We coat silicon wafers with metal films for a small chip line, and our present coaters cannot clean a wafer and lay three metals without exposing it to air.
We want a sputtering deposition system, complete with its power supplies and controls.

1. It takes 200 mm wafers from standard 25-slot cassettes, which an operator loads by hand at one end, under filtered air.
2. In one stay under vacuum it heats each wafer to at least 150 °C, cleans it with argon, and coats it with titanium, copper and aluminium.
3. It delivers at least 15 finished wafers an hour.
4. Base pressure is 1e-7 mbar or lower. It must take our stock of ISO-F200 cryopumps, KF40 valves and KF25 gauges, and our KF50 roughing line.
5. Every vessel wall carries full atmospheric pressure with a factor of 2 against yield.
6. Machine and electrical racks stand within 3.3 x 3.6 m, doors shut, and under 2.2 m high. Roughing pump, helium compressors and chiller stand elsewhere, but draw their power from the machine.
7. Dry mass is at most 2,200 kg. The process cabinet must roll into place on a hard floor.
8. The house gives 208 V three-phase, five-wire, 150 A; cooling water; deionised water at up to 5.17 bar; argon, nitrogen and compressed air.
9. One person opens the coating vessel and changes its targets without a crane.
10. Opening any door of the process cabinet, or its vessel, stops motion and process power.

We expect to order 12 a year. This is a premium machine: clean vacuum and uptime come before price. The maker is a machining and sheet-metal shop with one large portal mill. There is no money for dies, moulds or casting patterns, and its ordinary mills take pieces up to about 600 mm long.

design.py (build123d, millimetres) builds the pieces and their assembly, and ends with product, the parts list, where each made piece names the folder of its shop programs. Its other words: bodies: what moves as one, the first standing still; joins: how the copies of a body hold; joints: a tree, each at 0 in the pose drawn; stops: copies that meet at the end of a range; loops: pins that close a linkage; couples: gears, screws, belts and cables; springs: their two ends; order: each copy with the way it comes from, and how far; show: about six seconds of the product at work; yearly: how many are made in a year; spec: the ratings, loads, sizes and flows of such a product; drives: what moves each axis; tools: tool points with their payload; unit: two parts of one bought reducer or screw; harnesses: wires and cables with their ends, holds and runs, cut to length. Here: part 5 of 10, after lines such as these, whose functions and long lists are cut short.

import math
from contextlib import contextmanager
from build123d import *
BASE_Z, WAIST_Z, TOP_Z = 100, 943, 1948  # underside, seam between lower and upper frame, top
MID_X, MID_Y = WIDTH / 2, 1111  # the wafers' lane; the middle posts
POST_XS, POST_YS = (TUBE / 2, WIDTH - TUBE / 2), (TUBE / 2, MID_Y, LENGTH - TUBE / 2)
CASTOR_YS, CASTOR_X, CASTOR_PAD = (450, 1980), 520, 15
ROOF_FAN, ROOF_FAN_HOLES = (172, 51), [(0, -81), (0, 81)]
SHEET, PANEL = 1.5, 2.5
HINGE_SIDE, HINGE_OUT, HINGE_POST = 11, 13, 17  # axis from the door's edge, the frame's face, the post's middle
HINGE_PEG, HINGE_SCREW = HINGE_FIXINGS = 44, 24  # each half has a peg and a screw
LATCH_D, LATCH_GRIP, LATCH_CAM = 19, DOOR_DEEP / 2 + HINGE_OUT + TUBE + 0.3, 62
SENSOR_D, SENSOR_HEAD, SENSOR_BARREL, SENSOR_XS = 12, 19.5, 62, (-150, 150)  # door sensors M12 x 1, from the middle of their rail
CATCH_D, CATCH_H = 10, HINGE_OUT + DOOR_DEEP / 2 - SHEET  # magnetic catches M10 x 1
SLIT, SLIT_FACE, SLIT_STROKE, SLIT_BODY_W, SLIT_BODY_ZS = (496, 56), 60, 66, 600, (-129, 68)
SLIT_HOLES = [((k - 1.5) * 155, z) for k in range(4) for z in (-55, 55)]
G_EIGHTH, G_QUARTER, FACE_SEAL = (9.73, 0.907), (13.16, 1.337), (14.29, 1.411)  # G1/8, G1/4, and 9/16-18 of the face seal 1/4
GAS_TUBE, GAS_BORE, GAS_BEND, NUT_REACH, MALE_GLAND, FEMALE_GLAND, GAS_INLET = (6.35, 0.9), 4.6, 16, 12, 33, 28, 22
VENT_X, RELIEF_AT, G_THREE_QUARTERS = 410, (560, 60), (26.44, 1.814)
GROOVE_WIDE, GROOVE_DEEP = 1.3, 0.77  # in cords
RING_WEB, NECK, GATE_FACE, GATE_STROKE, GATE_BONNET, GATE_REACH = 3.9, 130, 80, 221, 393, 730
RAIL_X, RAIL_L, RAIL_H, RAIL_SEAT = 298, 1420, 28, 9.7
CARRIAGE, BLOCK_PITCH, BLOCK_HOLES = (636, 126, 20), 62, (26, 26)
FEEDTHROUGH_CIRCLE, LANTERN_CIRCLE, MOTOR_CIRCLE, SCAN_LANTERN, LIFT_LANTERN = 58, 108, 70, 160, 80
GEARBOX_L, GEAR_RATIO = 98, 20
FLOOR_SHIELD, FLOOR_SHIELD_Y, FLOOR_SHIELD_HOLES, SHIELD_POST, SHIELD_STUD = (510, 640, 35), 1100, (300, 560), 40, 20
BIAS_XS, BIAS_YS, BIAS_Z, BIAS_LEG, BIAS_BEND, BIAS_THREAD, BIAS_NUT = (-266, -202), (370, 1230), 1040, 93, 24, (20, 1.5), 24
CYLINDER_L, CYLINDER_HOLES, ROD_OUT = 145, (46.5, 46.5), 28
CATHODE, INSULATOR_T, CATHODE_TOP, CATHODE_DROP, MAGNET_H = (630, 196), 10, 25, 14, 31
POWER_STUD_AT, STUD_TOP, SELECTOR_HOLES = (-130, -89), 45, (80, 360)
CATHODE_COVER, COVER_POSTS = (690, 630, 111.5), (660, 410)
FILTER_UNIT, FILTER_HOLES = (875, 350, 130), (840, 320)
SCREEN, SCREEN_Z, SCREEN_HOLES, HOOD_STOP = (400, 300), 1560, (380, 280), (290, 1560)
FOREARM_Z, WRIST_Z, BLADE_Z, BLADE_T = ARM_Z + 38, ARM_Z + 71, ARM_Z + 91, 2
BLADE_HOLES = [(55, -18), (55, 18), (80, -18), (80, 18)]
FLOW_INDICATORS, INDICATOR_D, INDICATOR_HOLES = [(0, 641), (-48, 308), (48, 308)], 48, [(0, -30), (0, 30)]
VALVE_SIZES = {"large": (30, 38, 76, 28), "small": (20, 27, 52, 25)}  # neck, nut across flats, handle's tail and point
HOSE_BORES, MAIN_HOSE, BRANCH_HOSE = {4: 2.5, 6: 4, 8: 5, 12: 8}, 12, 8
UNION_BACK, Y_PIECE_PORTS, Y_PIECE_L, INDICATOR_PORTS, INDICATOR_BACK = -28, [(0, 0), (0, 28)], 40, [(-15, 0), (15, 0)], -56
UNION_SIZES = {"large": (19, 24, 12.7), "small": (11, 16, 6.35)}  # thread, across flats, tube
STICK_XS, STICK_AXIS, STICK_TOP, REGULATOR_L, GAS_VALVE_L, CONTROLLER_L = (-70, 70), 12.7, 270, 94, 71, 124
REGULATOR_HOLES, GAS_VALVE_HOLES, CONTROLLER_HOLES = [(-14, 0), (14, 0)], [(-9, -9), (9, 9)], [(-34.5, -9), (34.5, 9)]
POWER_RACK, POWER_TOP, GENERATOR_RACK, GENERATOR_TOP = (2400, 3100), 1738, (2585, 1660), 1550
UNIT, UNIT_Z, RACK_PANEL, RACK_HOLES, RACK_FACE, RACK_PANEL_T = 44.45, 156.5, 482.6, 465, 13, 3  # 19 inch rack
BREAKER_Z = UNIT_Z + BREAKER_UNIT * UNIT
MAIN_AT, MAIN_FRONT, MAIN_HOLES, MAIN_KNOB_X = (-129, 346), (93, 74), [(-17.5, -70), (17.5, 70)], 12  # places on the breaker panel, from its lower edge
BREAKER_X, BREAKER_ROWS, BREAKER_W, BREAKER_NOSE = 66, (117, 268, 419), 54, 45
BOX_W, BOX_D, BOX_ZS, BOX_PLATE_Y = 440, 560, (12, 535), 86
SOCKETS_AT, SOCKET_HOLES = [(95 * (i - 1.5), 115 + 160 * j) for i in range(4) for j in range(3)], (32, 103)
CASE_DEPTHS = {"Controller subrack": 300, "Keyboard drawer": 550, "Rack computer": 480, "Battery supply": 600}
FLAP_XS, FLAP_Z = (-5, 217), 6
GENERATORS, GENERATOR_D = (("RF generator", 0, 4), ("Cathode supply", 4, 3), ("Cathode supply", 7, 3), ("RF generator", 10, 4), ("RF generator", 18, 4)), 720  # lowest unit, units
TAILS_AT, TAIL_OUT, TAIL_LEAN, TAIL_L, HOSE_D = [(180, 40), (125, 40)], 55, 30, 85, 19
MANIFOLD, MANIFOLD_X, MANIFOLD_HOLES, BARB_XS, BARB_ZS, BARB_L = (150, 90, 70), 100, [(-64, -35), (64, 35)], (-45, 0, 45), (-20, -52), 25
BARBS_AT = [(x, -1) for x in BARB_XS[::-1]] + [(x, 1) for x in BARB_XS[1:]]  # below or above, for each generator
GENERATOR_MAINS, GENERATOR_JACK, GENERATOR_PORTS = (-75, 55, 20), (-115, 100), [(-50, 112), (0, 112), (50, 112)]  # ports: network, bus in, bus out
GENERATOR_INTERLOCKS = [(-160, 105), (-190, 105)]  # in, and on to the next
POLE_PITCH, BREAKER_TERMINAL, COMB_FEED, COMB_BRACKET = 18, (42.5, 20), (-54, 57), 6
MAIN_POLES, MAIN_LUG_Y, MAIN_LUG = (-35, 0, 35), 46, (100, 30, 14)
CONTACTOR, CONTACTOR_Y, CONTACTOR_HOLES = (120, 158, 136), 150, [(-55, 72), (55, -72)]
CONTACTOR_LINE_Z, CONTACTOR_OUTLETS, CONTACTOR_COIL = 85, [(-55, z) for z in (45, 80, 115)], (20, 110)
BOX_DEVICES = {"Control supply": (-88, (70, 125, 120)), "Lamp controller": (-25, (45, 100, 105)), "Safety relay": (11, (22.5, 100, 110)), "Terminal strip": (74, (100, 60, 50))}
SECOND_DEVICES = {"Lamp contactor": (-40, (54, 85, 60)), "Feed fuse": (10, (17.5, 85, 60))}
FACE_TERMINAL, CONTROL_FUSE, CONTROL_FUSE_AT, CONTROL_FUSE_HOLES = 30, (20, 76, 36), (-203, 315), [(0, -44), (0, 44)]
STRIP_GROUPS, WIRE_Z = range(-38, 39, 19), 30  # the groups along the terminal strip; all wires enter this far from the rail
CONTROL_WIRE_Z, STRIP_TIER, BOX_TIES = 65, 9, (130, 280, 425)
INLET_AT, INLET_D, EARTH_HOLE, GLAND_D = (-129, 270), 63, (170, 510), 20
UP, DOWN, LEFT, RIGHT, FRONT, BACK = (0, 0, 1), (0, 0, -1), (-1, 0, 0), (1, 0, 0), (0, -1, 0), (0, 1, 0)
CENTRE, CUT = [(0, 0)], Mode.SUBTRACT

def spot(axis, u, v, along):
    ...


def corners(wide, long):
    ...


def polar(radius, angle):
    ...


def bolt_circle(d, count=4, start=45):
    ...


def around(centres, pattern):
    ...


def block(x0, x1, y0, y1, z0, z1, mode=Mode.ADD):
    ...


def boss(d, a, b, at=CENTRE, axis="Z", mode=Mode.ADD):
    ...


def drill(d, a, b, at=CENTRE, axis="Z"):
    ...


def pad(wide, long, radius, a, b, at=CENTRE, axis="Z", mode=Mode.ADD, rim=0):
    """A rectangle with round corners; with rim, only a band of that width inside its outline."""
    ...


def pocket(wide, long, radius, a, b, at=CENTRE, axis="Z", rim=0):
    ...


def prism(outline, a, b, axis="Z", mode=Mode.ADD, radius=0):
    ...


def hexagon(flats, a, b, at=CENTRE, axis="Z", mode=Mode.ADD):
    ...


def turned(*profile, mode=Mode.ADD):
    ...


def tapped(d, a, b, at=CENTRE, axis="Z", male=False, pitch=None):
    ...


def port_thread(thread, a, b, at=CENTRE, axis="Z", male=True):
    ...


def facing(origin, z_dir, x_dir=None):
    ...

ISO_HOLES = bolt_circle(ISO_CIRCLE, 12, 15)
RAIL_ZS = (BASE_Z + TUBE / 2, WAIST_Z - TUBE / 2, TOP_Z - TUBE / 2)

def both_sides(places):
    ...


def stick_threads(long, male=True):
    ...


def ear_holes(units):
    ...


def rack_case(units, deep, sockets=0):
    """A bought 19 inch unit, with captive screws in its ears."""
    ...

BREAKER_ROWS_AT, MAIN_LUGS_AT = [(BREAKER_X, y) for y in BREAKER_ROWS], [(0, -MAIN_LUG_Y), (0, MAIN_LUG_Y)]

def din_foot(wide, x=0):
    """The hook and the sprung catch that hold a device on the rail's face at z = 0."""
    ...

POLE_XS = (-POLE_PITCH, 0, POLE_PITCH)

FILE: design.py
def make_comb_busbar():
    """Its pins stand in the upper terminals of four breakers; its end brackets clip on the rail, close the row and take the feeders' pull"""
    (top, terminal), (feed_x, feed_y) = BREAKER_TERMINAL, COMB_FEED
    with BuildPart() as part:
        for x, _ in both_sides([(2 * BREAKER_W + COMB_BRACKET / 2, 0)]):
            block(x - COMB_BRACKET / 2, x + COMB_BRACKET / 2, -BREAKER_NOSE / 2, top + 12, 0, terminal + 14)
            din_foot(COMB_BRACKET, x)
        block(-2 * BREAKER_W, 2 * BREAKER_W, top, top + 12, terminal - 8, terminal + 14)
        boss(7, top - 11, top, [(POLE_PITCH * (k - 5.5), terminal) for k in range(12)], "Y")
        pad(BREAKER_W, 22, 1, terminal - 8, terminal + 20, [COMB_FEED])
        drill(11, terminal - 8, terminal - 5, [(feed_x + x, feed_y) for x in POLE_XS])
    return part.part


def make_contactor():
    """The line terminals lie on top; a distribution block on the load side has three outlets a pole, toward -x"""
    wide, high, deep = CONTACTOR
    with BuildPart() as part:
        pad(wide, high, 3, 0, 6)
        pad(wide, high - 28, 3, 6, deep)
        pad(wide - 20, high, 2, 6, deep - 10)
        block(-wide / 2, 0, -high / 2, 0, 25, deep)
        pocket(44, 30, 2, deep - 2, deep)
        drill(16, high / 2 - 3, high / 2, [(x, CONTACTOR_LINE_Z) for x in MAIN_POLES], "Y")
        drill(11, -wide / 2, 3 - wide / 2, around(CONTACTOR_OUTLETS, [(14 * k, 0) for k in (-1, 0, 1)]), "X")
        pocket(30, 4, 1, -high / 2, 8 - high / 2, [CONTACTOR_COIL], "Y")
        drill(4.5, 0, 6, CONTACTOR_HOLES)
    return part.part


def box_device(name):
    """A housing for the top-hat rail, with a row of terminals above and below; gives its size."""
    wide, high, deep = BOX_DEVICES[name][1]
    pad(wide, high, 1, 0, deep)
    din_foot(wide)
    for side in (-1, 1):
        pocket(wide - 4, 5, 1, side * (high / 2 - 8), side * high / 2, [(0, WIRE_Z)], "Y")
    return wide, high, deep


def make_control_supply():
    with BuildPart() as part:
        _, high, deep = box_device("Control supply")
        pocket(3, deep / 2, 1, -high / 2, high / 2, [(8 * k, 0.65 * deep) for k in range(-3, 4)], "Y")  # cooling slots
    return part.part


def make_lamp_controller():
    with BuildPart() as part:
        wide, high, _ = box_device("Lamp controller")
        pocket(30, 4, 0, -high / 2, high / 2, both_sides([(wide / 2, WIRE_Z + 15 + 7 * k) for k in range(6)]), "Y")  # heat sink
    return part.part


def make_safety_relay():
    with BuildPart() as part:
        _, high, deep = box_device("Safety relay")
        pocket(5, 80, 1, -high / 2, 8 - high / 2, [(0, CONTROL_WIRE_Z)], "Y")
        drill(3, deep - 1, deep, [(-5, 8 * k) for k in range(-2, 3)])  # lamps
    return part.part


def make_terminal_strip():
    with BuildPart() as part:
        wide, high, deep = box_device("Terminal strip")
        for side in (-1, 1):  # second tier
            pocket(wide - 4, 5, 1, side * (high / 2 - 8), side * high / 2, [(0, WIRE_Z + STRIP_TIER)], "Y")
        drill(4, deep - 8, deep, [(6 * (k - 7.5), y) for k in range(16) for y in (-18, 18)])
        pocket(0.5, high, 0, deep - 2, deep, [(6 * k, 0) for k in range(-7, 8)])
    return part.part


def make_lamp_contactor():
    """Two poles toward -x, and the coil toward +x; the wires enter its face."""
    wide, high, deep = SECOND_DEVICES["Lamp contactor"][1]
    with BuildPart() as part:
        pad(wide, high, 1, 0, deep)
        din_foot(wide)
        drill(5, deep - 3, deep, [(x, side * FACE_TERMINAL) for x in (-18, -9, 15) for side in (-1, 1)])
        pocket(12, 6, 1, deep - 1, deep)  # position flag
    return part.part


def make_feed_fuse():
    wide, high, deep = SECOND_DEVICES["Feed fuse"][1]
    with BuildPart() as part:
        pad(wide, high, 1, 0, deep)
        din_foot(wide)
        pad(wide - 4, 34, 1, deep, deep + 5)  # fuse carrier
        drill(5, deep - 3, deep, [(0, -FACE_TERMINAL), *both_sides([(4, FACE_TERMINAL)])])
    return part.part


def make_control_fuse():
    wide, high, deep = CONTROL_FUSE
    with BuildPart() as part:
        pad(wide, 2 * CONTROL_FUSE_HOLES[1][1] + 12, 3, 0, 4)
        pad(wide, high, 2, 4, deep)
        pocket(wide - 6, 42, 2, deep - 1, deep)  # cover
        drill(5, deep - 3, deep, [(0, -FACE_TERMINAL), (0, FACE_TERMINAL)])
        drill(4.5, 0, 4, CONTROL_FUSE_HOLES)
    return part.part


def snap_shank(d, wall):
    """The outline of a shank that snaps into a hole in a wall under z = 0, from its tip to its shoulder."""
    return [(d / 2 - 0.6, -wall - 5), (d / 2 + 0.7, -wall), (d / 2, -wall), (d / 2, 0)]


def make_cable_gland(bore, wall):
    with BuildPart() as part:
        turned((7.5, -wall - 5), *snap_shank(GLAND_D, wall), (11, 0), (11, 21), (8, 25), (bore / 2, 25), (bore / 2, 9), (7.5, 5))
        for z0, z1 in ((0, 5), (10, 19)):
            with BuildSketch(Plane.XY.offset(z0)):
                RegularPolygon(12.5, 6, major_radius=False)
                Circle(10, mode=CUT)
            extrude(amount=z1 - z0)
    return part.part


def make_fuse_holder():
    with BuildPart() as part:
        turned((0, -36), (5, -36), (5, -PANEL - 5), *snap_shank(12.6, PANEL), (8.5, 0), (8.5, 3), (7, 3), (7, 11), (0, 11))
        block(-4, 4, -0.6, 0.6, 9.5, 11, CUT)
    return part.part


INLET_L = POWER_TOP + SHEET - BREAKER_Z - BOX_ZS[1]


def make_inlet_nipple():
    """Leads the house's five wires from the rack's top into the distribution box"""
    with BuildPart() as part:
        boss(INLET_D, -INLET_L - 12, 0)
        hexagon(70, 0, 5)
        drill(INLET_D - 6, -INLET_L - 12, 5)
    return part.part


MAIN_FACE = BOX_PLATE_Y + 33


def make_main_breaker():
    with BuildPart() as part:
        pad(105, 161, 2, 0, BOX_PLATE_Y - 2)
        pad(*MAIN_FRONT, 2, BOX_PLATE_Y - 2, MAIN_FACE)
        pad(*MAIN_LUG[:2], 2, -MAIN_LUG[2], 0, MAIN_LUGS_AT)  # rear terminals
        drill(16, -MAIN_LUG[2], 3 - MAIN_LUG[2], around(MAIN_LUGS_AT, [(x, 0) for x in MAIN_POLES]))
        drill(4.5, 0, 20, MAIN_HOLES)
        drill(9, 20, BOX_PLATE_Y, MAIN_HOLES)
        drill(20, MAIN_FACE - 1, MAIN_FACE, [(-33, 20)])  # blank for a key lock
        drill(4.5, MAIN_FACE - 6, MAIN_FACE, corners(MAIN_FRONT[0] - 8, MAIN_FRONT[1] - 8)[::3])  # cover screws
        pocket(11, 10, 0, MAIN_FACE - 0.5, MAIN_FACE, [(-5, y) for y in (-32, 32)])  # on and off flags
        pad(6, 7, 1, MAIN_FACE, MAIN_FACE + 1, [(-15, -32)])  # trip button
        drill(12.1, MAIN_FACE - 20, MAIN_FACE, [(MAIN_KNOB_X, 0)])
    return part.part


def make_main_breaker_handle():
    with BuildPart() as part:
        turned((0, -20), (6, -20), (6, 0), (28, 0), (26, 10), (0, 10))
        prism([(-30, 8), (28, 8), (22, 24), (-6, 32), (-30, 32)], -8, 8, "X", radius=3)
    return part.part


def make_stop_button_body():
    with BuildPart() as part:
        turned((0, -45), (10, -45), (10, -14), (11, -14), (11, 0), (14.75, 0), (14.75, 11), (7.05, 11), (7.05, -5), (0, -5))
        boss(90, -1, 0)  # legend disc
    return part.part


def make_stop_button_head():
    with BuildPart() as part:
        turned((0, 0), (7, 0), (7, 16), (14, 16), (20, 21), (20, 35), (16, 39), (0, 39))
    return part.part


def make_push_button():
    with BuildPart() as part:
        pad(24, 18, 1, 0, 6)
        boss(16, -30, 0)
        pad(20, 14, 2, 6, 9)  # lens
    return part.part


def make_controller_subrack():
    with BuildPart() as part:
        rack_case(3, CASE_DEPTHS["Controller subrack"], 5)
        pocket(0.8, 3 * UNIT, 0, 2, RACK_PANEL_T, [(x, 1.5 * UNIT) for x in (-213, 160, 213)])
        boss(6, RACK_PANEL_T, 5, [(x, 1.5 * UNIT + y) for x in (-186, -26, 133, 186) for y in (-54, 54)])  # collar screws
        drill(4, 0, RACK_PANEL_T, [(186, 30 + 23 * k) for k in range(4)])  # lamps
        drill(4, 0, RACK_PANEL_T, around(SUBRACK_HANDLES, [(0, -55), (0, 55)]))
    return part.part


SUBRACK_HANDLES = [(side * 221, 1.5 * UNIT) for side in (-1, 1)]


def make_subrack_handle():
    with BuildPart() as part:
        pad(118, 84, 14, -5, 5, axis="X", rim=8)
        block(-5, 5, -60, 60, -42, 0, CUT)
        boss(4, -RACK_PANEL_T, 0, [(0, -55), (0, 55)])
    return part.part


def make_keyboard_drawer():
    with BuildPart() as part:
        rack_case(1, CASE_DEPTHS["Keyboard drawer"], 3)
        prism([(1, 3), (UNIT - 1, 3), (UNIT - 1, 14), (UNIT - 12, 26), (1, 26)], -222, 222, "X")
        prism([(-110, 0), (110, 0), (90, 14), (-90, 14)], 8, 26, mode=CUT)  # hand grip
        pocket(90, 10, 2, 18, 26, [(0, UNIT - 10)])  # release
    return part.part


def make_rack_computer():
    with BuildPart() as part:
        rack_case(2, CASE_DEPTHS["Rack computer"], 4)
        pocket(4, 22, 0, -2, RACK_PANEL_T, [(x + 8 * k, y) for x in (-170, -92) for k in range(9) for y in (26, 54)])
        drill(6, 1, RACK_PANEL_T, [(x, 34 + 12 * k) for x in (-203, -191) for k in range(4)])
        block(*FLAP_XS, FLAP_Z - 3, 2 * UNIT - 6, -10, RACK_PANEL_T, CUT)  # drive bay
        pad(140, 20, 1, -10, -6, [(130, 30), (130, 58)])
        pad(12, 12, 1, -10, -5, [(10, 48), (10, 66)])
        add(Pos(0, FLAP_Z) * computer_flap())
    return part.part


def computer_flap():
    with BuildPart() as part:
        block(FLAP_XS[0] + 0.2, FLAP_XS[1] - 0.2, -2, 2, 0, 75)
        boss(4, FLAP_XS[0] - 3.5, FLAP_XS[1] + 3.5, axis="X")
        boss(18, -10, 10, [(sum(FLAP_XS) / 2 - 60, 62)], "Y")  # lock
        block(*FLAP_XS, 5, 10, 0, 75, CUT)
    return part.part


def make_battery_supply():
    vents = [(142 * k, 3 * UNIT - 21) for k in (-1, 0, 1)]
    with BuildPart() as part:
        rack_case(3, CASE_DEPTHS["Battery supply"], 3)
        pocket(128, 18, 2, -2, RACK_PANEL_T, vents)
        pocket(4, 4, 0, -5, -2, around(vents, [(6 * i, 5.5 * j) for i in range(-10, 11) for j in (-1, 0, 1)]))  # mesh
        pocket(412, 85, 3, 1, RACK_PANEL_T, [(0, 54)])
    return part.part


TAILS = [facing((x, y, -GENERATOR_D - TAIL_OUT), (*polar(1, 90 + TAIL_LEAN), 0), UP) for x, y in TAILS_AT]


def make_generator(units):
    """A water-cooled power supply. Its back has the terminal box, the output jack, three control sockets, two interlock sockets and two elbows with quick couplings."""
    back, (gland_x, gland_y, gland_out) = -GENERATOR_D, GENERATOR_MAINS
    with BuildPart() as coupling:
        turned((0, -10), (10, -10), (10, 38), (13, 38), (13, 62), (8, 62), (8, TAIL_L), (0, TAIL_L))
        hexagon(24, 18, 30)
        drill(7.5, 0, TAIL_L)
    with BuildPart() as part:
        rack_case(units, GENERATOR_D)
        pocket(160, 50, 2, 1, RACK_PANEL_T, [(0, units * UNIT / 2)])
        pad(110, 70, 3, back - 2 * gland_out, back, [(gland_x + 75, gland_y)])
        boss(30, gland_x, gland_x + 20, [(gland_y, back - gland_out)], "X")
        boss(29, back - 25, back, [GENERATOR_JACK])
        pad(31, 12, 2, back - 4, back, GENERATOR_PORTS)
        boss(8, back - 7, back, GENERATOR_INTERLOCKS)
        block(TAILS_AT[1][0] - 20, TAILS_AT[0][0] + 20, 22, 58, back - 8, back)
        boss(17, back - TAIL_OUT + 5.2, back, TAILS_AT)
        add([tail * coupling.part for tail in TAILS])
        drill(7, back - TAIL_OUT, back, TAILS_AT)
    return part.part


def make_water_manifold():
    """A supply and a return gallery, each with five hose barbs, and a push-in port for the house water at -x"""
    with BuildPart() as part:
        pad(*MANIFOLD[:2], 3, -MANIFOLD[2], 0)
        for x, side in BARBS_AT:
            for feature, d in ((boss, 13), (drill, 7.5)):
                feature(d, 0, side * (MANIFOLD[1] / 2 + BARB_L), [(x, z) for z in BARB_ZS], "Y")
        drill(20, BARB_XS[0] - 10, BARB_XS[-1] + 10, [(0, z) for z in BARB_ZS], "X")
        drill(HOSE_BORES[MAIN_HOSE], -MANIFOLD[0] / 2, 0, [(0, z) for z in BARB_ZS], "X")
        drill(5, -12, 0, MANIFOLD_HOLES)
    return part.part


# ================================================================ Parts list

PIECES = {}
STEEL, MILD_SHEET, STAINLESS, ALLOY, COPPER = "mild steel S235", "steel DC01", "stainless steel 304", "aluminium 6061-T6", "copper OFHC"
FRAME_GREY, WHITE, BLACK, LIGHT_GREY = "#4a4a4a paint", "#deded8 paint", "#1c1c20 paint", "#8e9092 paint"
PUSH_BUTTONS = {"On button": "#0c8a6c plastic", "Off button": "white plastic", "Reset button": "#1c50b0 plastic"}


def made(material, finish, *names):
    for name in names:
        PIECES[name] = {"folder": name.lower().replace(" ", "_"), "material": material, "finish": finish}


def bought(what, *parts):
    """Each part of the unit: its name, material, finish, grams, and its threads if it has any."""
    for name, material, finish, grams, *threads in parts:
        PIECES[name] = {"bought": what, "material": material, "finish": finish, "grams": grams}
        if threads:
            PIECES[name]["threads"] = threads[0]


def rack_unit(what, name, material, finish, grams, units, *others):
    bought(f"{what}, with captive screws", (name, material, finish, grams, tapped(5, 0, RACK_PANEL_T - 10, ear_holes(units), male=True)), *others)


made(STEEL, FRAME_GREY, "Lower corner post", "Lower middle post", "Upper corner post", "Upper middle post", "Lower jamb", "Upper jamb", "Post spigot")
made(STEEL, FRAME_GREY, "Side rail A", "Side rail B", "Roof rail A", "Roof rail B", "Cross rail", "Bulkhead rail", "Castor beam", "Chamber beam", "Lock beam")
made(STEEL, FRAME_GREY, "Foot plate", "Castor pad", "Vessel pad", "Actuator post", "Actuator foot", "Cable ladder", "Hose ladder", "Cross ladder")
made(STEEL, LIGHT_GREY, "Stand leg", "Stand beam")
made(MILD_SHEET, LIGHT_GREY, "Stand guard left", "Stand guard right")
made(MILD_SHEET, FRAME_GREY, "Panel pan")
made(MILD_SHEET, WHITE, "Side door A left", "Side door A right", "Side door B left", "Side door B right", "End door left", "End door right", "Service door")
made(MILD_SHEET, WHITE, "Roof A", "Roof B", "Water panel", "Gas panel", "Jamb strip", "Power rack side", "Generator rack side", "Rack door")
PIECES["Generator rack side"]["inside"] = BLACK
made(STAINLESS, "stainless", "Drip pan", "Pan collar", "Bulkhead", "Apron", "Hood side left", "Hood side right", "Hood deck", "Hood roof", "Hood front", "Stand shelf", "Gas box")
made("stainless steel 430", "stainless", "Cassette door left", "Cassette door right")  # magnetic, for their catches
made(STAINLESS, "stainless", "Cassette stand", "Floor shield", "Rail shield", "Fork tine", "Chain dog", "Chain tensioner")
made(STAINLESS, "stainless", "Lift pin", "Pallet pin", "Shelf pin", "Aperture shield", "Liner frame", "Lid hinge lug", "Lid hinge arm", "Lid hinge pin", "Lid bracket")
made("stainless steel 316L", "stainless", "Cathode gas line", "Etch gas line")
made("stainless steel 304L", "stainless", "Foreline", "Foreline riser", "Foreline branch", "Foreline flange", "Foreline plug", "Lift flange", "Lift shaft")
made("hardened shaft steel", "chrome", "Guide rod", "Etch guide rod")
made(ALLOY, "aluminium", "Process chamber", "Load lock", "Lock lid", "Top plate", "Pump neck", "Roughing nipple", "Gauge nipple", "Dark space shield", "Source housing", "Lamp house")
made(ALLOY, "aluminium", "Scan carriage", "Scan lantern", "Elevator lantern", "Lift yoke", "Lift base", "Elevator plate", "Elevator comb", "Pin plate", "Platen base", "Etch platen")
made(ALLOY, "aluminium", "Rod extension", "Platen cover", "Feed stem", "Hose block", "Pin plate cover", "Bias trough", "Shoe arm")
made(ALLOY, "grey anodised", "Pallet")
made("brass C360", "silver", "Feed block", "Power stud")
PIECES["Power stud"]["threads"] = tapped(8, -3, -13, male=True)
made("nickel alloy 625", "nickel", "Lamp contact")
PIECES["Lamp contact"]["flexible"] = True
made("aluminium 5052-H32", "aluminium", "Cathode cover")
made("aluminium 5052-H32", BLACK, "Breaker panel", "Blank panel 2U", "Blank panel 5U", "Manifold panel")
made("aluminium 5052-H32", "black anodised", "Data plate")
made("aluminium 6063-T6", "#e2dcd4 paint", "Name strip")
made("aluminium 1050-H14", "aluminium", "Aluminium target")
made("titanium grade 2", "titanium", "Titanium target")
made(COPPER, "copper", "Copper target", "Cathode body", "Channel cover", "Water stub")
PIECES["Cathode body"]["threads"] = tapped(8, CATHODE_TOP, INSULATOR_T, [POWER_STUD_AT])
made("copper", "copper", "Source coil", "Lamp cooling tube", "Earth bar")
made(STEEL, "nickel", "Magnet yoke")
made("PEEK", "#b8a688 plastic", "Cathode insulator", "Insulating bush", "Rail saddle")
made("PTFE", "white plastic", "Chain guide", "Coil bush", "Feed sleeve", "Window cushion")
made("silicone", "#a8452e plastic", "Window pad")
made("ceramic Al2O3", "#f0ece0 plastic", "Platen insulator", "Robot blade")
made("ceramic machinable", "white plastic", "Lamp bar")
made("quartz glass", "clear", "Window liner")
made("acrylic", "#a8927e plastic", "Hood window")
made("PC", "clear", "Cassette door pane")
made("galvanised steel DX51D", "zinc steel", "Control plate")
made(STEEL, BLACK, "Power rack post", "Power rack hinge post", "Generator rack post", "Rack cross rail", "Rack side rail", "Rack brace")
made(STAINLESS, "stainless", "Power mounting rail", "Generator mounting rail")
made(MILD_SHEET, BLACK, "Rack top")
made(MILD_SHEET, "#b3a892 paint", "Box tie bar", "Distribution box side", "Distribution box lid", "Breaker plate", "Socket plate")
made(MILD_SHEET, "#b3a892 paint", "Distribution box floor")
made(MILD_SHEET, BLACK, "Power rack top", "Rack runners")
made(MILD_SHEET, WHITE, "Far door left", "Far door right")
made(STEEL, FRAME_GREY, "Door head rail", "Riser bar", "Lacing bar", "Rack tie bar")
made("FR4", "green plastic", "Interlock board")
made("PC", "black plastic", "Board frame")
made("copper", "silver", "Bias rail")
made("beryllium copper", "silver", "Bias shoe")
PIECES["Bias shoe"]["flexible"] = True
made("ceramic Al2O3", "#f0ece0 plastic", "Fork insulator")

bought(
    "in-line lift-off hinge 107, with stops at 0 and 100 degrees and a captive screw",
    ("Hinge pin half", "zinc", "black paint", 87, tapped(4, HINGE_OUT, HINGE_OUT + 5, [(0, -HINGE_SCREW)], "Y", male=True)),
    *((f"Hinge socket {name}", "zinc", "black paint", 75, tapped(4, hand * HINGE_SIDE, hand * 4, [(0, HINGE_SCREW)], "X")) for name, hand in (("left", 1), ("right", -1))),
)
bought("recessed pull 50 x 132, snap-in", ("Door pull", "ABS", "black plastic", 35))
bought("inductive safety door sensor M12, 24 V, for series wiring", ("Door sensor", "brass", "#e8c020 plastic", 45, tapped(SENSOR_D, 0, -SENSOR_BARREL, male=True, pitch=1)))
bought("magnetic door catch M10 x 1, 30 N", ("Door catch", "steel", "nickel", 30, tapped(CATCH_D, 0, -6, male=True, pitch=1)))
bought("axial fan 172 x 51 with finger guard, 208 V 25 W", ("Roof fan", "aluminium", "black paint", 780, tapped(4, 0, -8, ROOF_FAN_HOLES)))
bought(
    "quarter-turn cam latch 19, long grip, with stops and detent",
    ("Latch housing", "zinc", "black paint", 70, tapped(LATCH_D, 0, 50, male=True, pitch=1)),
    ("Latch nut", "steel", "zinc steel", 8, tapped(LATCH_D, 0, 5, pitch=1)),
    ("Latch cam", "steel", "zinc steel", 65),
)
bought("levelling foot M16 x 100, base 80", ("Levelling foot", "steel", "zinc steel", 246, tapped(16, 35, 135, male=True)))
bought(
    "low heavy-duty swivel castor 65, 500 kg, stem M16",
    ("Castor fork", "steel", "zinc steel", 520, tapped(16, 0, CASTOR_PAD - 1, male=True)),
    ("Castor wheel", "PA6", "black plastic", 200),
)
bought("guide roller 90 x 24, bore 12", ("Stand roller", "PA6", "#77736e plastic", 170))
bought("shoulder screw 12 x 25, M10", ("Shoulder screw", "steel", "blackened steel", 48, tapped(10, 0, -16, male=True)))
bought("fan filter unit 875 x 350, H14, 208 V 120 W", ("Fan filter unit", "aluminium", "aluminium", 13000, tapped(5, 0, -12, corners(*FILTER_HOLES))))
bought("touch panel 15 inch, 24 V 30 W", ("Touch screen", "aluminium", "black plastic", 4200, tapped(4, 0, 9, corners(*SCREEN_HOLES))))
bought("wafer cassette 200 mm, 25 slots", ("Cassette", "PEEK ESD", "black plastic", 650))
bought("silicon wafer 200", ("Wafer", "crystal silicon", "chrome", 53))
PIECES["Wafer"]["prop"] = True
bought("self-adhesive polyimide tape 19 x 0.1", ("Blade foil", "polyimide film", "#b87818 plastic", 0.5))
bought("polished quartz glass plate 25 thick, cut to 500 x 260", ("Quartz window", "quartz glass", "clear", 7130))
bought("self-adhesive polyimide tape 19 x 0.16, eight turns", ("Window tape", "polyimide", "#b8781e plastic", 52))
bought(
    "atmospheric wafer robot, four servo axes with encoders, brake on the lift",
    ("Robot base", "aluminium and steel", "aluminium", 16000),
    ("Robot column", "aluminium", "stainless", 3500),
    ("Robot upper arm", "aluminium", "white paint", 1300),
    ("Robot forearm", "aluminium", "white paint", 750),
    ("Robot wrist", "aluminium", "aluminium", 240, tapped(3, BLADE_Z - WRIST_Z, BLADE_Z - WRIST_Z - 8, BLADE_HOLES)),
)
VALVE_NUTS = {"Three-way": "Brass valve nut", "Brass": "Brass valve nut", "Steel": "Steel valve nut", "Branch": "Branch valve nut"}
for kind, size, metal, finish, grams in (
    ("Three-way", "large", "brass", "brass", 660),
    ("Brass", "large", "brass", "brass", 620),
    ("Steel", "large", "stainless steel 316", "stainless", 580),
    ("Branch", "small", "brass", "brass", 210),
):
    neck = VALVE_SIZES[size][0]
    bought(
        f"panel-mount ball valve {'1/2' if size == 'large' else '3/8'}, {finish}, {'three-way' if kind == 'Three-way' else 'quarter turn'} with stops, two hose elbows",
        (f"{kind} water valve", metal, finish, grams, tapped(neck, 0, 11, male=True, pitch=1.5)),
        (f"{kind} valve handle", "PA6", "black plastic", 30),
    )
    bought(f"panel nut M{neck} x 1.5, {finish}", (VALVE_NUTS[kind], metal, finish, 20, tapped(neck, 0, 6, pitch=1.5)))
for kind, size, metal, finish, grams in (("Brass", "large", "brass", "brass", 110), ("Steel", "large", "stainless steel 316", "stainless", 100), ("Air", "small", "brass", "brass", 40)):
    thread, _, tube = UNION_SIZES[size]
    bought(
        f"bulkhead tube union {tube}, {finish}",
        (f"{kind} union", metal, finish, grams, tapped(thread, 0, UNION_BACK, male=True, pitch=1.27)),
        (f"{kind} union nut", metal, finish, grams // 10, tapped(thread, 0, 5, pitch=1.27)),
    )
    bought(f"shut-off ball valve {tube} with elbow, {kind.lower()}", (f"{kind} shut-off valve", metal, "stainless" if kind == "Air" else finish, 3 * grams))
bought("push-on oval handle for a shut-off ball valve, stem 9", ("Shut-off handle", "PA6", "#12483c plastic", 8))
bought("tube elbow 6.35 with stub, stainless", ("Air inlet elbow", "stainless steel 316", "stainless", 60))
for what, name, grams, holes, ends in (
    ("gas diaphragm valve 1/4 face seal, pressure regulator", "Gas regulator", 709, REGULATOR_HOLES, stick_threads(REGULATOR_L)),
    ("gas diaphragm valve 1/4 female face seal with gaskets, air to open", "Gas valve", 281, GAS_VALVE_HOLES, stick_threads(GAS_VALVE_L, male=False)),
    ("mass flow controller 1/4 face seal, 0.1 slm, 28.5 wide", "Mass flow controller", 736, CONTROLLER_HOLES, stick_threads(CONTROLLER_L)),
):
    bought(what, (name, "stainless steel 316L", "stainless", grams, tapped(4, 0, 7, holes) + ends))
for what, name, grams, threads in (
    ("face seal weld gland 1/4 with male nut", "Male gland", 27, port_thread(FACE_SEAL, 0, 15)),
    ("face seal weld gland 1/4 with female nut and gasket", "Female gland", 33, port_thread(FACE_SEAL, -NUT_REACH, 0, male=False)),
    ("face seal connector 1/4 male, G1/4 with FKM seal", "Gas inlet", 38, port_thread(G_QUARTER, 0, -9) + port_thread(FACE_SEAL, GAS_INLET, 7)),
    ("face seal extension 1/4, female to male, 242 long", "Argon riser", 82, port_thread(FACE_SEAL, -NUT_REACH, 0, male=False)),
    ("gas distributor G1/4 to two push-in 8 and two push-in 6", "Nitrogen manifold", 310, port_thread(G_QUARTER, 0, -18)),
    ("lock nut G1/4", "Manifold nut", 7, port_thread(G_QUARTER, 0, 5, male=False)),
    ("insulated tube feedthrough M20 x 1.5, tube 8, 3 kV, with FKM seals", "Bias feedthrough", 75, port_thread(BIAS_THREAD, 0, 16)),
    ("vent angle valve G1/4 with FKM seal, push-in 8, air to open", "Vent valve", 290, port_thread(G_QUARTER, 0, -9)),
    ("sintered vent diffuser G1/4", "Vent diffuser", 70, port_thread(G_QUARTER, 0, -9)),
    ("vacuum-tight relief valve G3/4, bore 20, opens at 0.1 bar, with FKM seals", "Relief valve", 260, port_thread(G_THREE_QUARTERS, 0, -16)),
    ("sheathed thermocouple type K, 3 x 90, G1/4 with FKM seal, transmitter 24 V", "Degas thermocouple", 60, port_thread(G_QUARTER, 0, -9)),
    ("push-in water fitting G1/4, tube 8, stainless, with FKM seal", "Water fitting", 22, port_thread(G_QUARTER, 0, -6)),
):
    bought(what, (name, "stainless steel 316L", "stainless", grams, threads))
bought("push-in water fitting G1/8, tube 8, PVDF, with FKM seal", ("Feed fitting", "PVDF", "white plastic", 4, port_thread(G_EIGHTH, 0, -6)))
bought("compression elbow 12, PVDF, 10 bar", ("Hose elbow", "PVDF", "white plastic", 22))
bought("Y-piece for two hoses 12, brass, with union nut", ("Y piece", "brass", "brass", 190, tapped(UNION_SIZES["large"][0], -12, 0, pitch=1.27)))
bought("twin water manifold, push-in 12 to three 8 on each gallery", ("Water header", "acetal (POM)", "black plastic", 320))
bought("paddle-wheel flow switch, panel mount, 24 V", ("Flow indicator", "PP", "#26262c plastic", 250, tapped(4, -PANEL, -12, INDICATOR_HOLES)))
bought("optical leak sensor 28 x 12, 24 V, with weighted foot and lead", ("Leak sensor", "PVC and brass", "grey plastic", 30))
bought("servo drive 400 W, 230 V", ("Servo drive", "aluminium", "dark grey plastic", 1000))
bought("top-hat rail 35 x 7.5, 250 long", ("Control rail", "steel", "zinc steel", 85))
bought("raised top-hat rail 35 x 42, 250 long", ("Breaker rail", "steel", "zinc steel", 220))
bought("fieldbus station 24 V, twenty-one M12 ports: digital, analogue, bus, and a reversing output of 8 A with a feed of its own", ("Remote IO station", "PC", "light grey plastic", 900))
bought("valve island with pressure regulator, five 5/2 and four twin 3/2 valves, 24 V, rail mount", ("Valve island", "aluminium", "aluminium", 1100))
bought("plug-in mains distributor 250 V, five outlets fused at 6.3 A and a through way of 16 A, rail mount", ("Mains distributor", "PA6", "grey plastic", 300))
bought(
    "slit valve 56 x 496 with double-acting air cylinder 50 and end switches",
    ("Slit valve body", "aluminium", "aluminium", 12864, tapped(8, 0, 10.5, SLIT_HOLES, "Y") + tapped(8, SLIT_FACE, SLIT_FACE - 10.5, SLIT_HOLES, "Y")),
    ("Slit valve gate", "aluminium", "aluminium", 2601),
)
bought(
    "vacuum gate valve ISO-F200 with three-position air cylinder 50 (shut, throttled, open) and end switches",
    ("Gate valve body", STAINLESS, "stainless", 21544, tapped(10, 0, 11.5, ISO_HOLES) + tapped(10, GATE_FACE, GATE_FACE - 11.5, ISO_HOLES)),
    ("Gate valve gate", STAINLESS, "stainless", 4556),
)
bought("cryopump ISO-F200, 1500 l/s, with roughing, purge and relief valves", ("Cryopump vessel", STAINLESS, "stainless", 17400))
for size, grams in (("ISO200", 143), ("KF40", 16), ("KF25", 12)):
    bought(f"centering ring {size}, stainless, with FKM O-ring", (f"Centering ring {size}", "rubber FKM", "black rubber", grams))  # one piece with its carrier
bought("braided vacuum bellows hose KF25, 1160 long", ("Chamber pump hose", STAINLESS, "stainless", 760))
bought("braided vacuum bellows hose KF25, 1090 long", ("Lock pump hose", STAINLESS, "stainless", 720))
for size, grams in ((40, 36), (25, 29)):
    bought(f"two-part KF{size} clamp with wing nut", (f"Clamp half KF{size}", "aluminium", "aluminium", grams), (f"Clamp bolt half KF{size}", "aluminium", "aluminium", grams + 8))
bought("aluminium vacuum angle valve KF40, air to open, spring to shut", ("Roughing valve body", "aluminium", "aluminium", 631))
bought("vacuum gauge KF25, wide range, cold cathode", ("Wide range gauge", STAINLESS, "dark grey paint", 604))
bought("capacitance gauge KF25, 0.1 mbar, heated 45 C", ("Capacitance gauge", STAINLESS, "stainless", 890))
bought("pipe jacket half shell 78 x 50.8, 200 long", ("Foreline jacket", "foam rubber", "black rubber", 45))
bought("flange cap KF50", ("Foreline cap", "LDPE", "#e6d45a plastic", 20))
bought("pipe clamp 50.8, two halves", ("Pipe clamp base", "PP", "green plastic", 90), ("Pipe clamp top", "PP", "green plastic", 45))
bought(
    "profile rail 15, stainless, vacuum grease, 1420 long",
    ("Scan rail", "stainless steel 440C", "steel", 2060),
    ("Scan rail block", "stainless steel 440C", "steel", 180, tapped(4, RAIL_H, RAIL_H - 5, corners(*BLOCK_HOLES))),
)
bought("push-in buffer 14 x 9, FKM", ("Scan buffer", "rubber FKM", "black rubber", 3))
bought("roller chain 06B-1, stainless, 304 links, one with extended pins", ("Scan chain", STAINLESS, "stainless", 1190), ("Drive link", STAINLESS, "stainless", 2))
bought("sprocket 06B, 19 teeth, stainless, bore 16", ("Drive sprocket", STAINLESS, "stainless", 270, tapped(6, 21, 7, [(0, 14)], "X")))
bought("idler sprocket 06B, 19 teeth, stainless, bearing seat 26 with shoulder", ("Idler sprocket", STAINLESS, "stainless", 95))
bought(
    "hybrid ball bearing 6000, 10 x 26 x 8, stainless rings, silicon nitride balls, PEEK cage, dry, for high vacuum",
    ("Idler bearing inner", "stainless steel 440C", "steel", 6),
    ("Idler bearing outer", "stainless steel 440C", "steel", 12),
)
bought("vacuum brush 6 x 16 x 8, silver with molybdenum disulphide, 20 A", ("Bias brush", "silver", "silver", 7))
bought("graphite heat transfer foil 0.2 for a target 560 x 127", ("Target foil", "graphite", "black plastic", 15))
bought("vented hexagon standoff M5 x 40, stud 20", ("Shield post", STAINLESS, "stainless", 17, tapped(5, 0, -SHIELD_STUD, male=True) + tapped(5, SHIELD_POST, SHIELD_POST - 12)))
bought("rotary vacuum feedthrough, ferrofluid, O-ring flange 70, shaft 16", ("Feedthrough housing", STAINLESS, "stainless", 999), ("Feedthrough shaft", STAINLESS, "stainless", 280))
bought("bellows coupling 15 N m with clamp hubs, bores 16 and 16", ("Scan coupling", "aluminium", "aluminium", 215))
bought("bellows coupling 10 N m with clamp hubs, bores 14 and 8", ("Elevator coupling", "aluminium", "aluminium", 94))
bought(
    "planetary gearbox 60, ratio 20, 55 N m, clamp hub, plain output shaft",
    ("Gearbox housing", "steel and aluminium", "grey paint", 1268, tapped(5, -GEARBOX_L, 10 - GEARBOX_L, bolt_circle(MOTOR_CIRCLE))),
    ("Gearbox shaft", "alloy steel 42CrMo4", "steel", 110),
    ("Gearbox hub", "steel", "steel", 92),
)
bought("AC servo motor 60 flange, 0.2 kW, 3000 rpm, absolute encoder", ("Scan motor", "aluminium and steel", "black paint", 783), ("Scan motor shaft", "steel C45", "steel", 117))
bought("AC servo motor 60 flange, 0.4 kW, 3000 rpm, brake 1.3 N m, absolute encoder", ("Elevator motor", "aluminium and steel", "black paint", 1357), ("Elevator motor shaft", "steel C45", "steel", 203))
bought("ball screw 12 x 4, thread 150", ("Elevator screw", "bearing steel 100Cr6", "steel", 160, tapped(10, -31, -36, male=True, pitch=1)), ("Elevator nut", "bearing steel 100Cr6", "steel", 137))
bought("fixed screw support FK10, two angular contact bearings", ("Screw support", "steel", "blackened steel", 118), ("Screw support inner", "steel", "steel", 23))
bought("bearing lock nut M10 x 1 with locking screw", ("Screw lock nut", "steel", "blackened steel", 6, tapped(10, 0, 5, pitch=1)))
bought("edge-welded bellows 39 x 59, 54 convolutions, stroke 124", ("Lift bellows", "stainless steel 316L", "stainless", 400))
PIECES["Lift bellows"]["flexible"] = True
bought("drawn-cup linear ball bush KH1630, sealed", ("Ball bush", "steel", "steel", 28))
bought(
    "compact air cylinder 50 x 100, long rod, with throttles and reed switches",
    ("Etch cylinder body", "aluminium", "aluminium", 899, tapped(8, 0, -16, corners(*CYLINDER_HOLES))),
    ("Etch cylinder rod", "steel", "chrome", 212, tapped(10, ROD_OUT, ROD_OUT - 23)),
)
bought("linear actuator 24 V, 6000 N, stroke 300, self-locking, with potentiometer", ("Lid actuator housing", "aluminium", "aluminium", 1632), ("Lid actuator rod", STAINLESS, "stainless", 828))
bought("flanged bronze bush 20 x 26 x 32", ("Lid hinge bush", "sintered bronze", "bronze", 55))
bought("clevis pin 10 x 32, grooved", ("Clevis pin", "steel", "zinc steel", 24))
bought("NdFeB magnet ring 548 x 103 x 31, bonded from blocks, north down", ("Magnet ring", "magnet NdFeB", "nickel", 3800))
bought("NdFeB magnet bar 452 x 20 x 31, bonded from blocks, south down", ("Magnet bar", "magnet NdFeB", "nickel", 2050))
STANDOFF_H = CATHODE_COVER[2] - SHEET
bought("hexagon standoff M6 x 110, male to female", ("Cover standoff", STAINLESS, "stainless", 75, tapped(6, 0, -10, male=True) + tapped(6, STANDOFF_H, STANDOFF_H - 12)))
bought("automatic RF matching network 13.56 MHz, 2 kW", ("Matching network", "aluminium", "aluminium", 8000))

bought("automatic RF matching network 13.56 MHz, 600 W, plug-in output", ("Bias matching network", "aluminium", "aluminium", 2200))
bought("automatic RF matching network 13.56 MHz, 600 W, water-cooled output", ("Deposition matching network", "aluminium", "aluminium", 2800))
bought("cathode selector, two inputs to three plug-in outputs, 1000 V 25 A, coils 24 V", ("Cathode selector", "aluminium", "black anodised", 3200, tapped(5, 0, 10, corners(*SELECTOR_HOLES))))
bought("infrared lamp 500 W, 235 V, 227 long, end contacts", ("Degas lamp", "quartz glass", "clear", 30))
bought("ceramic terminal feedthrough M16 x 1.5, 25 A, shrouded", ("Lamp terminal", "ceramic and nickel", "white plastic", 35, tapped(16, 0, -14, male=True, pitch=1.5)))
bought(
    "index plunger M20 x 1.5, pin 12, with rest position",
    ("Lid lock body", STAINLESS, "stainless", 110, tapped(20, 0, -40, male=True, pitch=1.5)),
    ("Lid lock pin", "steel", "#d8302c plastic", 85),
)
bought("tongue-operated safety switch 31 wide, 2 NC, forced open as the tongue leaves, 24 V", ("Lid switch", "PA6", "#c8342c plastic", 80))
bought("coded tongue for a safety switch, swing radius 150 or more", ("Lid switch tongue", STAINLESS, "stainless", 12))
bought("bimetal thermal cut-out 90 C, 250 V 25 A, reset by hand, shrouded tabs", ("Lamp cut-out", "ceramic and aluminium", "black plastic", 18))
SOCKET_SCREWS = tapped(4, 0, -4, corners(*SOCKET_HOLES), male=True)
bought("heavy-duty socket size 16B, 4 poles 80 A for 1.5 to 16 mm2 and 2 pilot poles, coding pins, two levers, captive screws", ("Power socket", "aluminium", "#777b84 paint", 280, SOCKET_SCREWS))
bought("heavy-duty socket size 16B, 16 poles 16 A, two levers, captive screws", ("Control socket", "aluminium", "#777b84 paint", 260, SOCKET_SCREWS))
bought("miniature circuit breaker, 3 poles", ("Branch breaker", "PA6", "#dfe2e2 plastic", 340))
bought("comb busbar, 3 poles, 12 modules, 100 A, with feed terminals 35 mm2 and clip-on end brackets", ("Comb busbar", "copper and PC", "light grey plastic", 260))
bought("contactor, 3 poles, 200 A, coil 120 V, with mirror contact and distribution block", ("Contactor", "PA6 and copper", "#3c3e42 plastic", 2900))
bought("deep top-hat rail 35 x 15, 250 long", ("Box rail", "steel", "zinc steel", 170))
bought("power supply 208 V three-phase to 24 V 20 A, rail mount", ("Control supply", "aluminium", "aluminium", 1100))
bought("solid-state power controller 208 V 30 A with set-point input, alarm output and heat sink, rail mount", ("Lamp controller", "aluminium", "black anodised", 450))
bought("contactor, 2 poles, 25 A, coil 24 V, rail mount", ("Lamp contactor", "PA6", "#dfe2e2 plastic", 230))
bought("fuse holder 10 x 38 with twin output terminal and fuse 10 A, rail mount", ("Feed fuse", "PA6", "#dfe2e2 plastic", 60))
bought("covered fuse block, class CC, with fuse 10 A, 200 kA", ("Control fuse", "PBT", "black plastic", 45))
bought("emergency stop safety relay 120 V, two channels, with on, off and reset inputs, rail mount", ("Safety relay", "PC", "#f2d42c plastic", 210))
bought("terminal strip for neutral, earth, 120 V and 24 V, 0.5 to 35 mm2, rail mount", ("Terminal strip", "PA6", "grey plastic", 380))
bought("snap-in cable gland M20, 7 to 13", ("Box gland", "PA6", "#a8acb0 plastic", 11))
bought("snap-in cable gland M20, with insert for five cables", ("Bulkhead gland", "PA6", "#a8acb0 plastic", 11))
bought("snap-in cable gland M20, 5 to 10", ("Filter gland", "PA6", "#a8acb0 plastic", 11))
bought("snap-in fuse holder 5 x 20, with fuse 5 A", ("Fuse holder", "PBT", "black plastic", 8))
bought(
    "conduit nipple M63 x 1.5 with lock nut",
    ("Inlet nipple", "steel", "zinc steel", 620, tapped(INLET_D, 0, -INLET_L - 12, male=True, pitch=1.5)),
    ("Inlet nut", "steel", "zinc steel", 55, tapped(INLET_D, 0, 6, pitch=1.5)),
)
bought("moulded-case breaker 150 A, 25 kA, with rotary handle", ("Main breaker", "BMC", "#4a4e56 plastic", 2400), ("Main breaker handle", "PA6", "black plastic", 45))
bought(
    "emergency stop 22, head 40, legend disc 90, twist release, 2 NC",
    ("Stop button body", "PA6", "#f2d42c plastic", 50, tapped(22, -1, -14, male=True, pitch=1.5)),
    ("Stop button head", "PA6", "#d8302c plastic", 14),
    ("Stop button nut", "PA6", "black plastic", 4, tapped(22, 0, 6, pitch=1.5)),
)
bought(
    "push button 16, rectangular 24 x 18, lit, 24 V",
    ("Push button nut", "PA6", "black plastic", 1, tapped(16, 0, 4, pitch=1)),
    *((name, "PC", finish, 11, tapped(16, 0, -30, male=True, pitch=1)) for name, finish in PUSH_BUTTONS.items()),
)
rack_unit("controller subrack 3U, 24 V 100 W", "Controller subrack", "aluminium", "#c4c4b8 paint", 6500, 3, ("Subrack handle", "aluminium", "black paint", 40))
rack_unit("keyboard and screen drawer 1U, 120 V 25 W", "Keyboard drawer", "steel", "#2a2c32 paint", 12000, 1)
rack_unit("industrial computer 2U, 120 V 300 W", "Rack computer", "steel", "black paint", 12200, 2)
rack_unit("uninterruptible power supply 3U, 120 V 2200 VA", "Battery supply", "steel", "#4a4e56 paint", 44000, 3)
for what, name, grams, units in (("DC magnetron supply 3U, 208 V, 10 kW", "Cathode supply", 36000, 3), ("RF generator 4U, 208 V, 13.56 MHz, 2 kW", "RF generator", 32000, 4)):
    rack_unit(f"{what}, water-cooled, hardware interlock input", name, "steel", "#9c8c54 paint", grams, units)
bought("twin water manifold, push-in 12 to five hose barbs 13 on each gallery", ("Water manifold", "acetal (POM)", "black plastic", 1200, tapped(5, 0, -12, MANIFOLD_HOLES)))
PIECES |= {
    "Set screw M6x12": {"bought": "ISO4026 M6x12", "material": STAINLESS, "finish": "stainless"},
    "Clinch nut": {"bought": "CLINCH M4"},
    "E clip": {"bought": "DIN6799 8"},
}


# ================================================================ Layout, in the order of assembly

PLACES, BODIES, JOINS, JOINTS, STOPS, STEPS = {}, {"frame": []}, [], [], [], [[]]


def point(place, *xyz):
    return [round(v, 3) for v in (place * Pos(*xyz)).position]


def heading(place, way):
    return [round(v, 6) for v in (place * Pos(*way)).position - place.position]


def moved(way, far):
    return [round(far * v, 3) for v in way]


def lay(name, places, body="frame"):
    """Places copies of a piece, and gives their names."""
    row, places = PLACES.setdefault(name, []), places if isinstance(places, list) else [places]
    names = [f"{name}-{len(row) + k + 1}" for k in range(len(places))]
    row += places
    BODIES.setdefault(body, []).extend(names)
    return names


def step(copies, way=UP, travel=60, **how):
    STEPS[-1].append({"put": list(copies), **(how or {"from": list(way), "travel": travel})})


def join(kind, copies, hosts):
    """Joins each copy to its share of the hosts, or each host to its share of the copies."""
    count = max(len(copies), len(hosts))
    JOINS.extend([copies[k * len(copies) // count], hosts[k * len(hosts) // count], kind] for k in range(count))


def fit(name, places, way=UP, travel=60, body="frame", **joined):
    copies = lay(name, places, body)
    step(copies, way, travel)
    for kind, hosts in joined.items():
        join(kind, copies, hosts)
    return copies


def fit_unit(parts, place, way=UP, travel=60, **how):
    """The parts of a bought unit go in together; parts maps each name to its body."""
    copies = [lay(name, place, body)[0] for name, body in parts.items()]
    step(copies, way, travel, **how)
    return copies


@contextmanager
def group(name, way=UP, travel=100, **how):
    STEPS.append([])
    yield
    steps = STEPS.pop()
    STEPS[-1].append({"group": name, "steps": steps})
    step([f"@{name}"], way, travel, **how)


# Blind threads in vacuum take vented screws; a flange spreads the load on a plastic bush.
SCREW_KINDS = {
    "Cap": "ISO4762",
    "Button": "ISO7380",
    "Vented cap": "vented socket cap screw",
    "Vented button": "vented button head screw",
    "Sealing button": "button head screw with a sealing ring",
    "Ceramic cap": "zirconia socket cap screw",
    "Flange": "hexagon flange bolt",
}


def screws(kind, d, long, place, at, seat, out=UP, body="frame", then=None, clear=1):
    """Screws at the places across the axis of out, their heads bearing at seat and looking along out.

    Where there is little room they go in one by one, and then gives the rest of each one's way out.
    """
    name, axis = f"{kind} screw M{d}x{long}", "XYZ"[[abs(v) for v in out].index(1)]
    PIECES[name] = {"bought": f"{SCREW_KINDS[kind]} M{d}x{long}", "material": STAINLESS, "finish": "stainless"}
    if not SCREW_KINDS[kind].startswith("ISO"):
        PIECES[name]["threads"] = tapped(d, 0, -long, male=True)
    copies = lay(name, [place * facing(spot(axis, u, v, seat), out) for u, v in at], body)
    if then:
        for copy, (u, v) in zip(copies, at):
            step([copy], path=[moved(heading(place, out), long + 1), *then(u, v)])
    else:
        step(copies, heading(place, out), long + clear)


def outward(place, far, *after):
    """For screws on a circle: away from its axis, and on by the further moves."""
    return lambda u, v: [moved(heading(place, (u, v, 0)), far / math.hypot(u, v)), *after]


def seat_seal(name, seal, place, body="frame", travel=8):
    """An O-ring on the floor of its groove; place lies on the grooved face, with z pointing out of it."""
    cord = seal[-1]
    bore = seal[0] - cord if len(seal) == 2 else round((2 * (seal[0] + seal[1]) - (8 - 2 * math.pi) * seal[2]) / math.pi - cord)
    PIECES[name] = {"bought": f"O-ring {bore:g} x {cord:g}, FKM", "material": "rubber FKM", "finish": "black rubber"}
    return fit(name, place * Pos(0, 0, cord * (0.5 - GROOVE_DEEP)), heading(place, UP), travel, body)


def joint(name, kind, on, at, axis, limits=None, **more):
    JOINTS.append({"name": name, "type": kind, "on": on, "moves": name, "at": list(at), "axis": list(axis), **({"range": list(limits)} if limits else {}), **more})


HERE, ALONG_Y, UPTURNED = Location(), Rot(0, 0, 90), Rot(180, 0, 0)
BAY_YS = [(POST_YS[k] + POST_YS[k + 1]) / 2 for k in (0, 1)]


def stand_posts(level, z):
    """Six posts with their hinge holes outward; gives each one's copy and place, by side and row."""
    turns, posts = ((0, 0, 270), (90, 180, 180)), {}
    for side, x in enumerate(POST_XS):
        for row, y in enumerate(POST_YS):
            place = Pos(x, y, z) * Rot(0, 0, turns[side][row])
            posts[side, row] = lay(f"{level} {'middle' if row == 1 else 'corner'} post", place), place
    return posts


def weld_level(posts, z, side_rail, cross_rails, first):
    """One level of rails between the posts; on the first level the posts go up with them. Gives the side rails and the cross rails."""
    sides, crosses = {}, []
    for row, y in enumerate(POST_YS):
        for side, x in enumerate(POST_XS):
            if row:
                ends = posts[side, row - 1][0] + posts[side, row][0]
                sides[side, row - 1] = fit(f"{side_rail} {'AB'[row - 1]}", Pos(x, BAY_YS[row - 1], z) * ALONG_Y, RIGHT if side else LEFT, weld=ends)
            if side:
                crosses.append(fit(cross_rails[row], Pos(MID_X, y, z), UP, weld=posts[0, row][0] + posts[1, row][0]))
            if first:
                step(posts[side, row][0], BACK)
    return sides, crosses


def stand_on_feet(posts, places, z):
    fit("Foot plate", [Pos(x, y, z) for x, y in places], DOWN, 20, weld=posts)
    fit("Levelling foot", [Pos(x, y, 0) for x, y in places], DOWN, 80)


# ---- Lower frame
LOWER = stand_posts("Lower", BASE_Z)
LOWER_POSTS = [copies[0] for copies, _ in LOWER.values()]
BOTTOM_RAILS, _ = weld_level(LOWER, RAIL_ZS[0], "Side rail", ("Cross rail", "Cross rail", "Bulkhead rail"), True)
WAIST_RAILS, WAIST_CROSSES = weld_level(LOWER, RAIL_ZS[1], "Side rail", ("Cross rail", "Chamber beam", "Bulkhead rail"), False)


def beam(name, y, z, rails):
    return fit(name, Pos(MID_X, y, z), weld=rails[0, y > MID_Y] + rails[1, y > MID_Y])
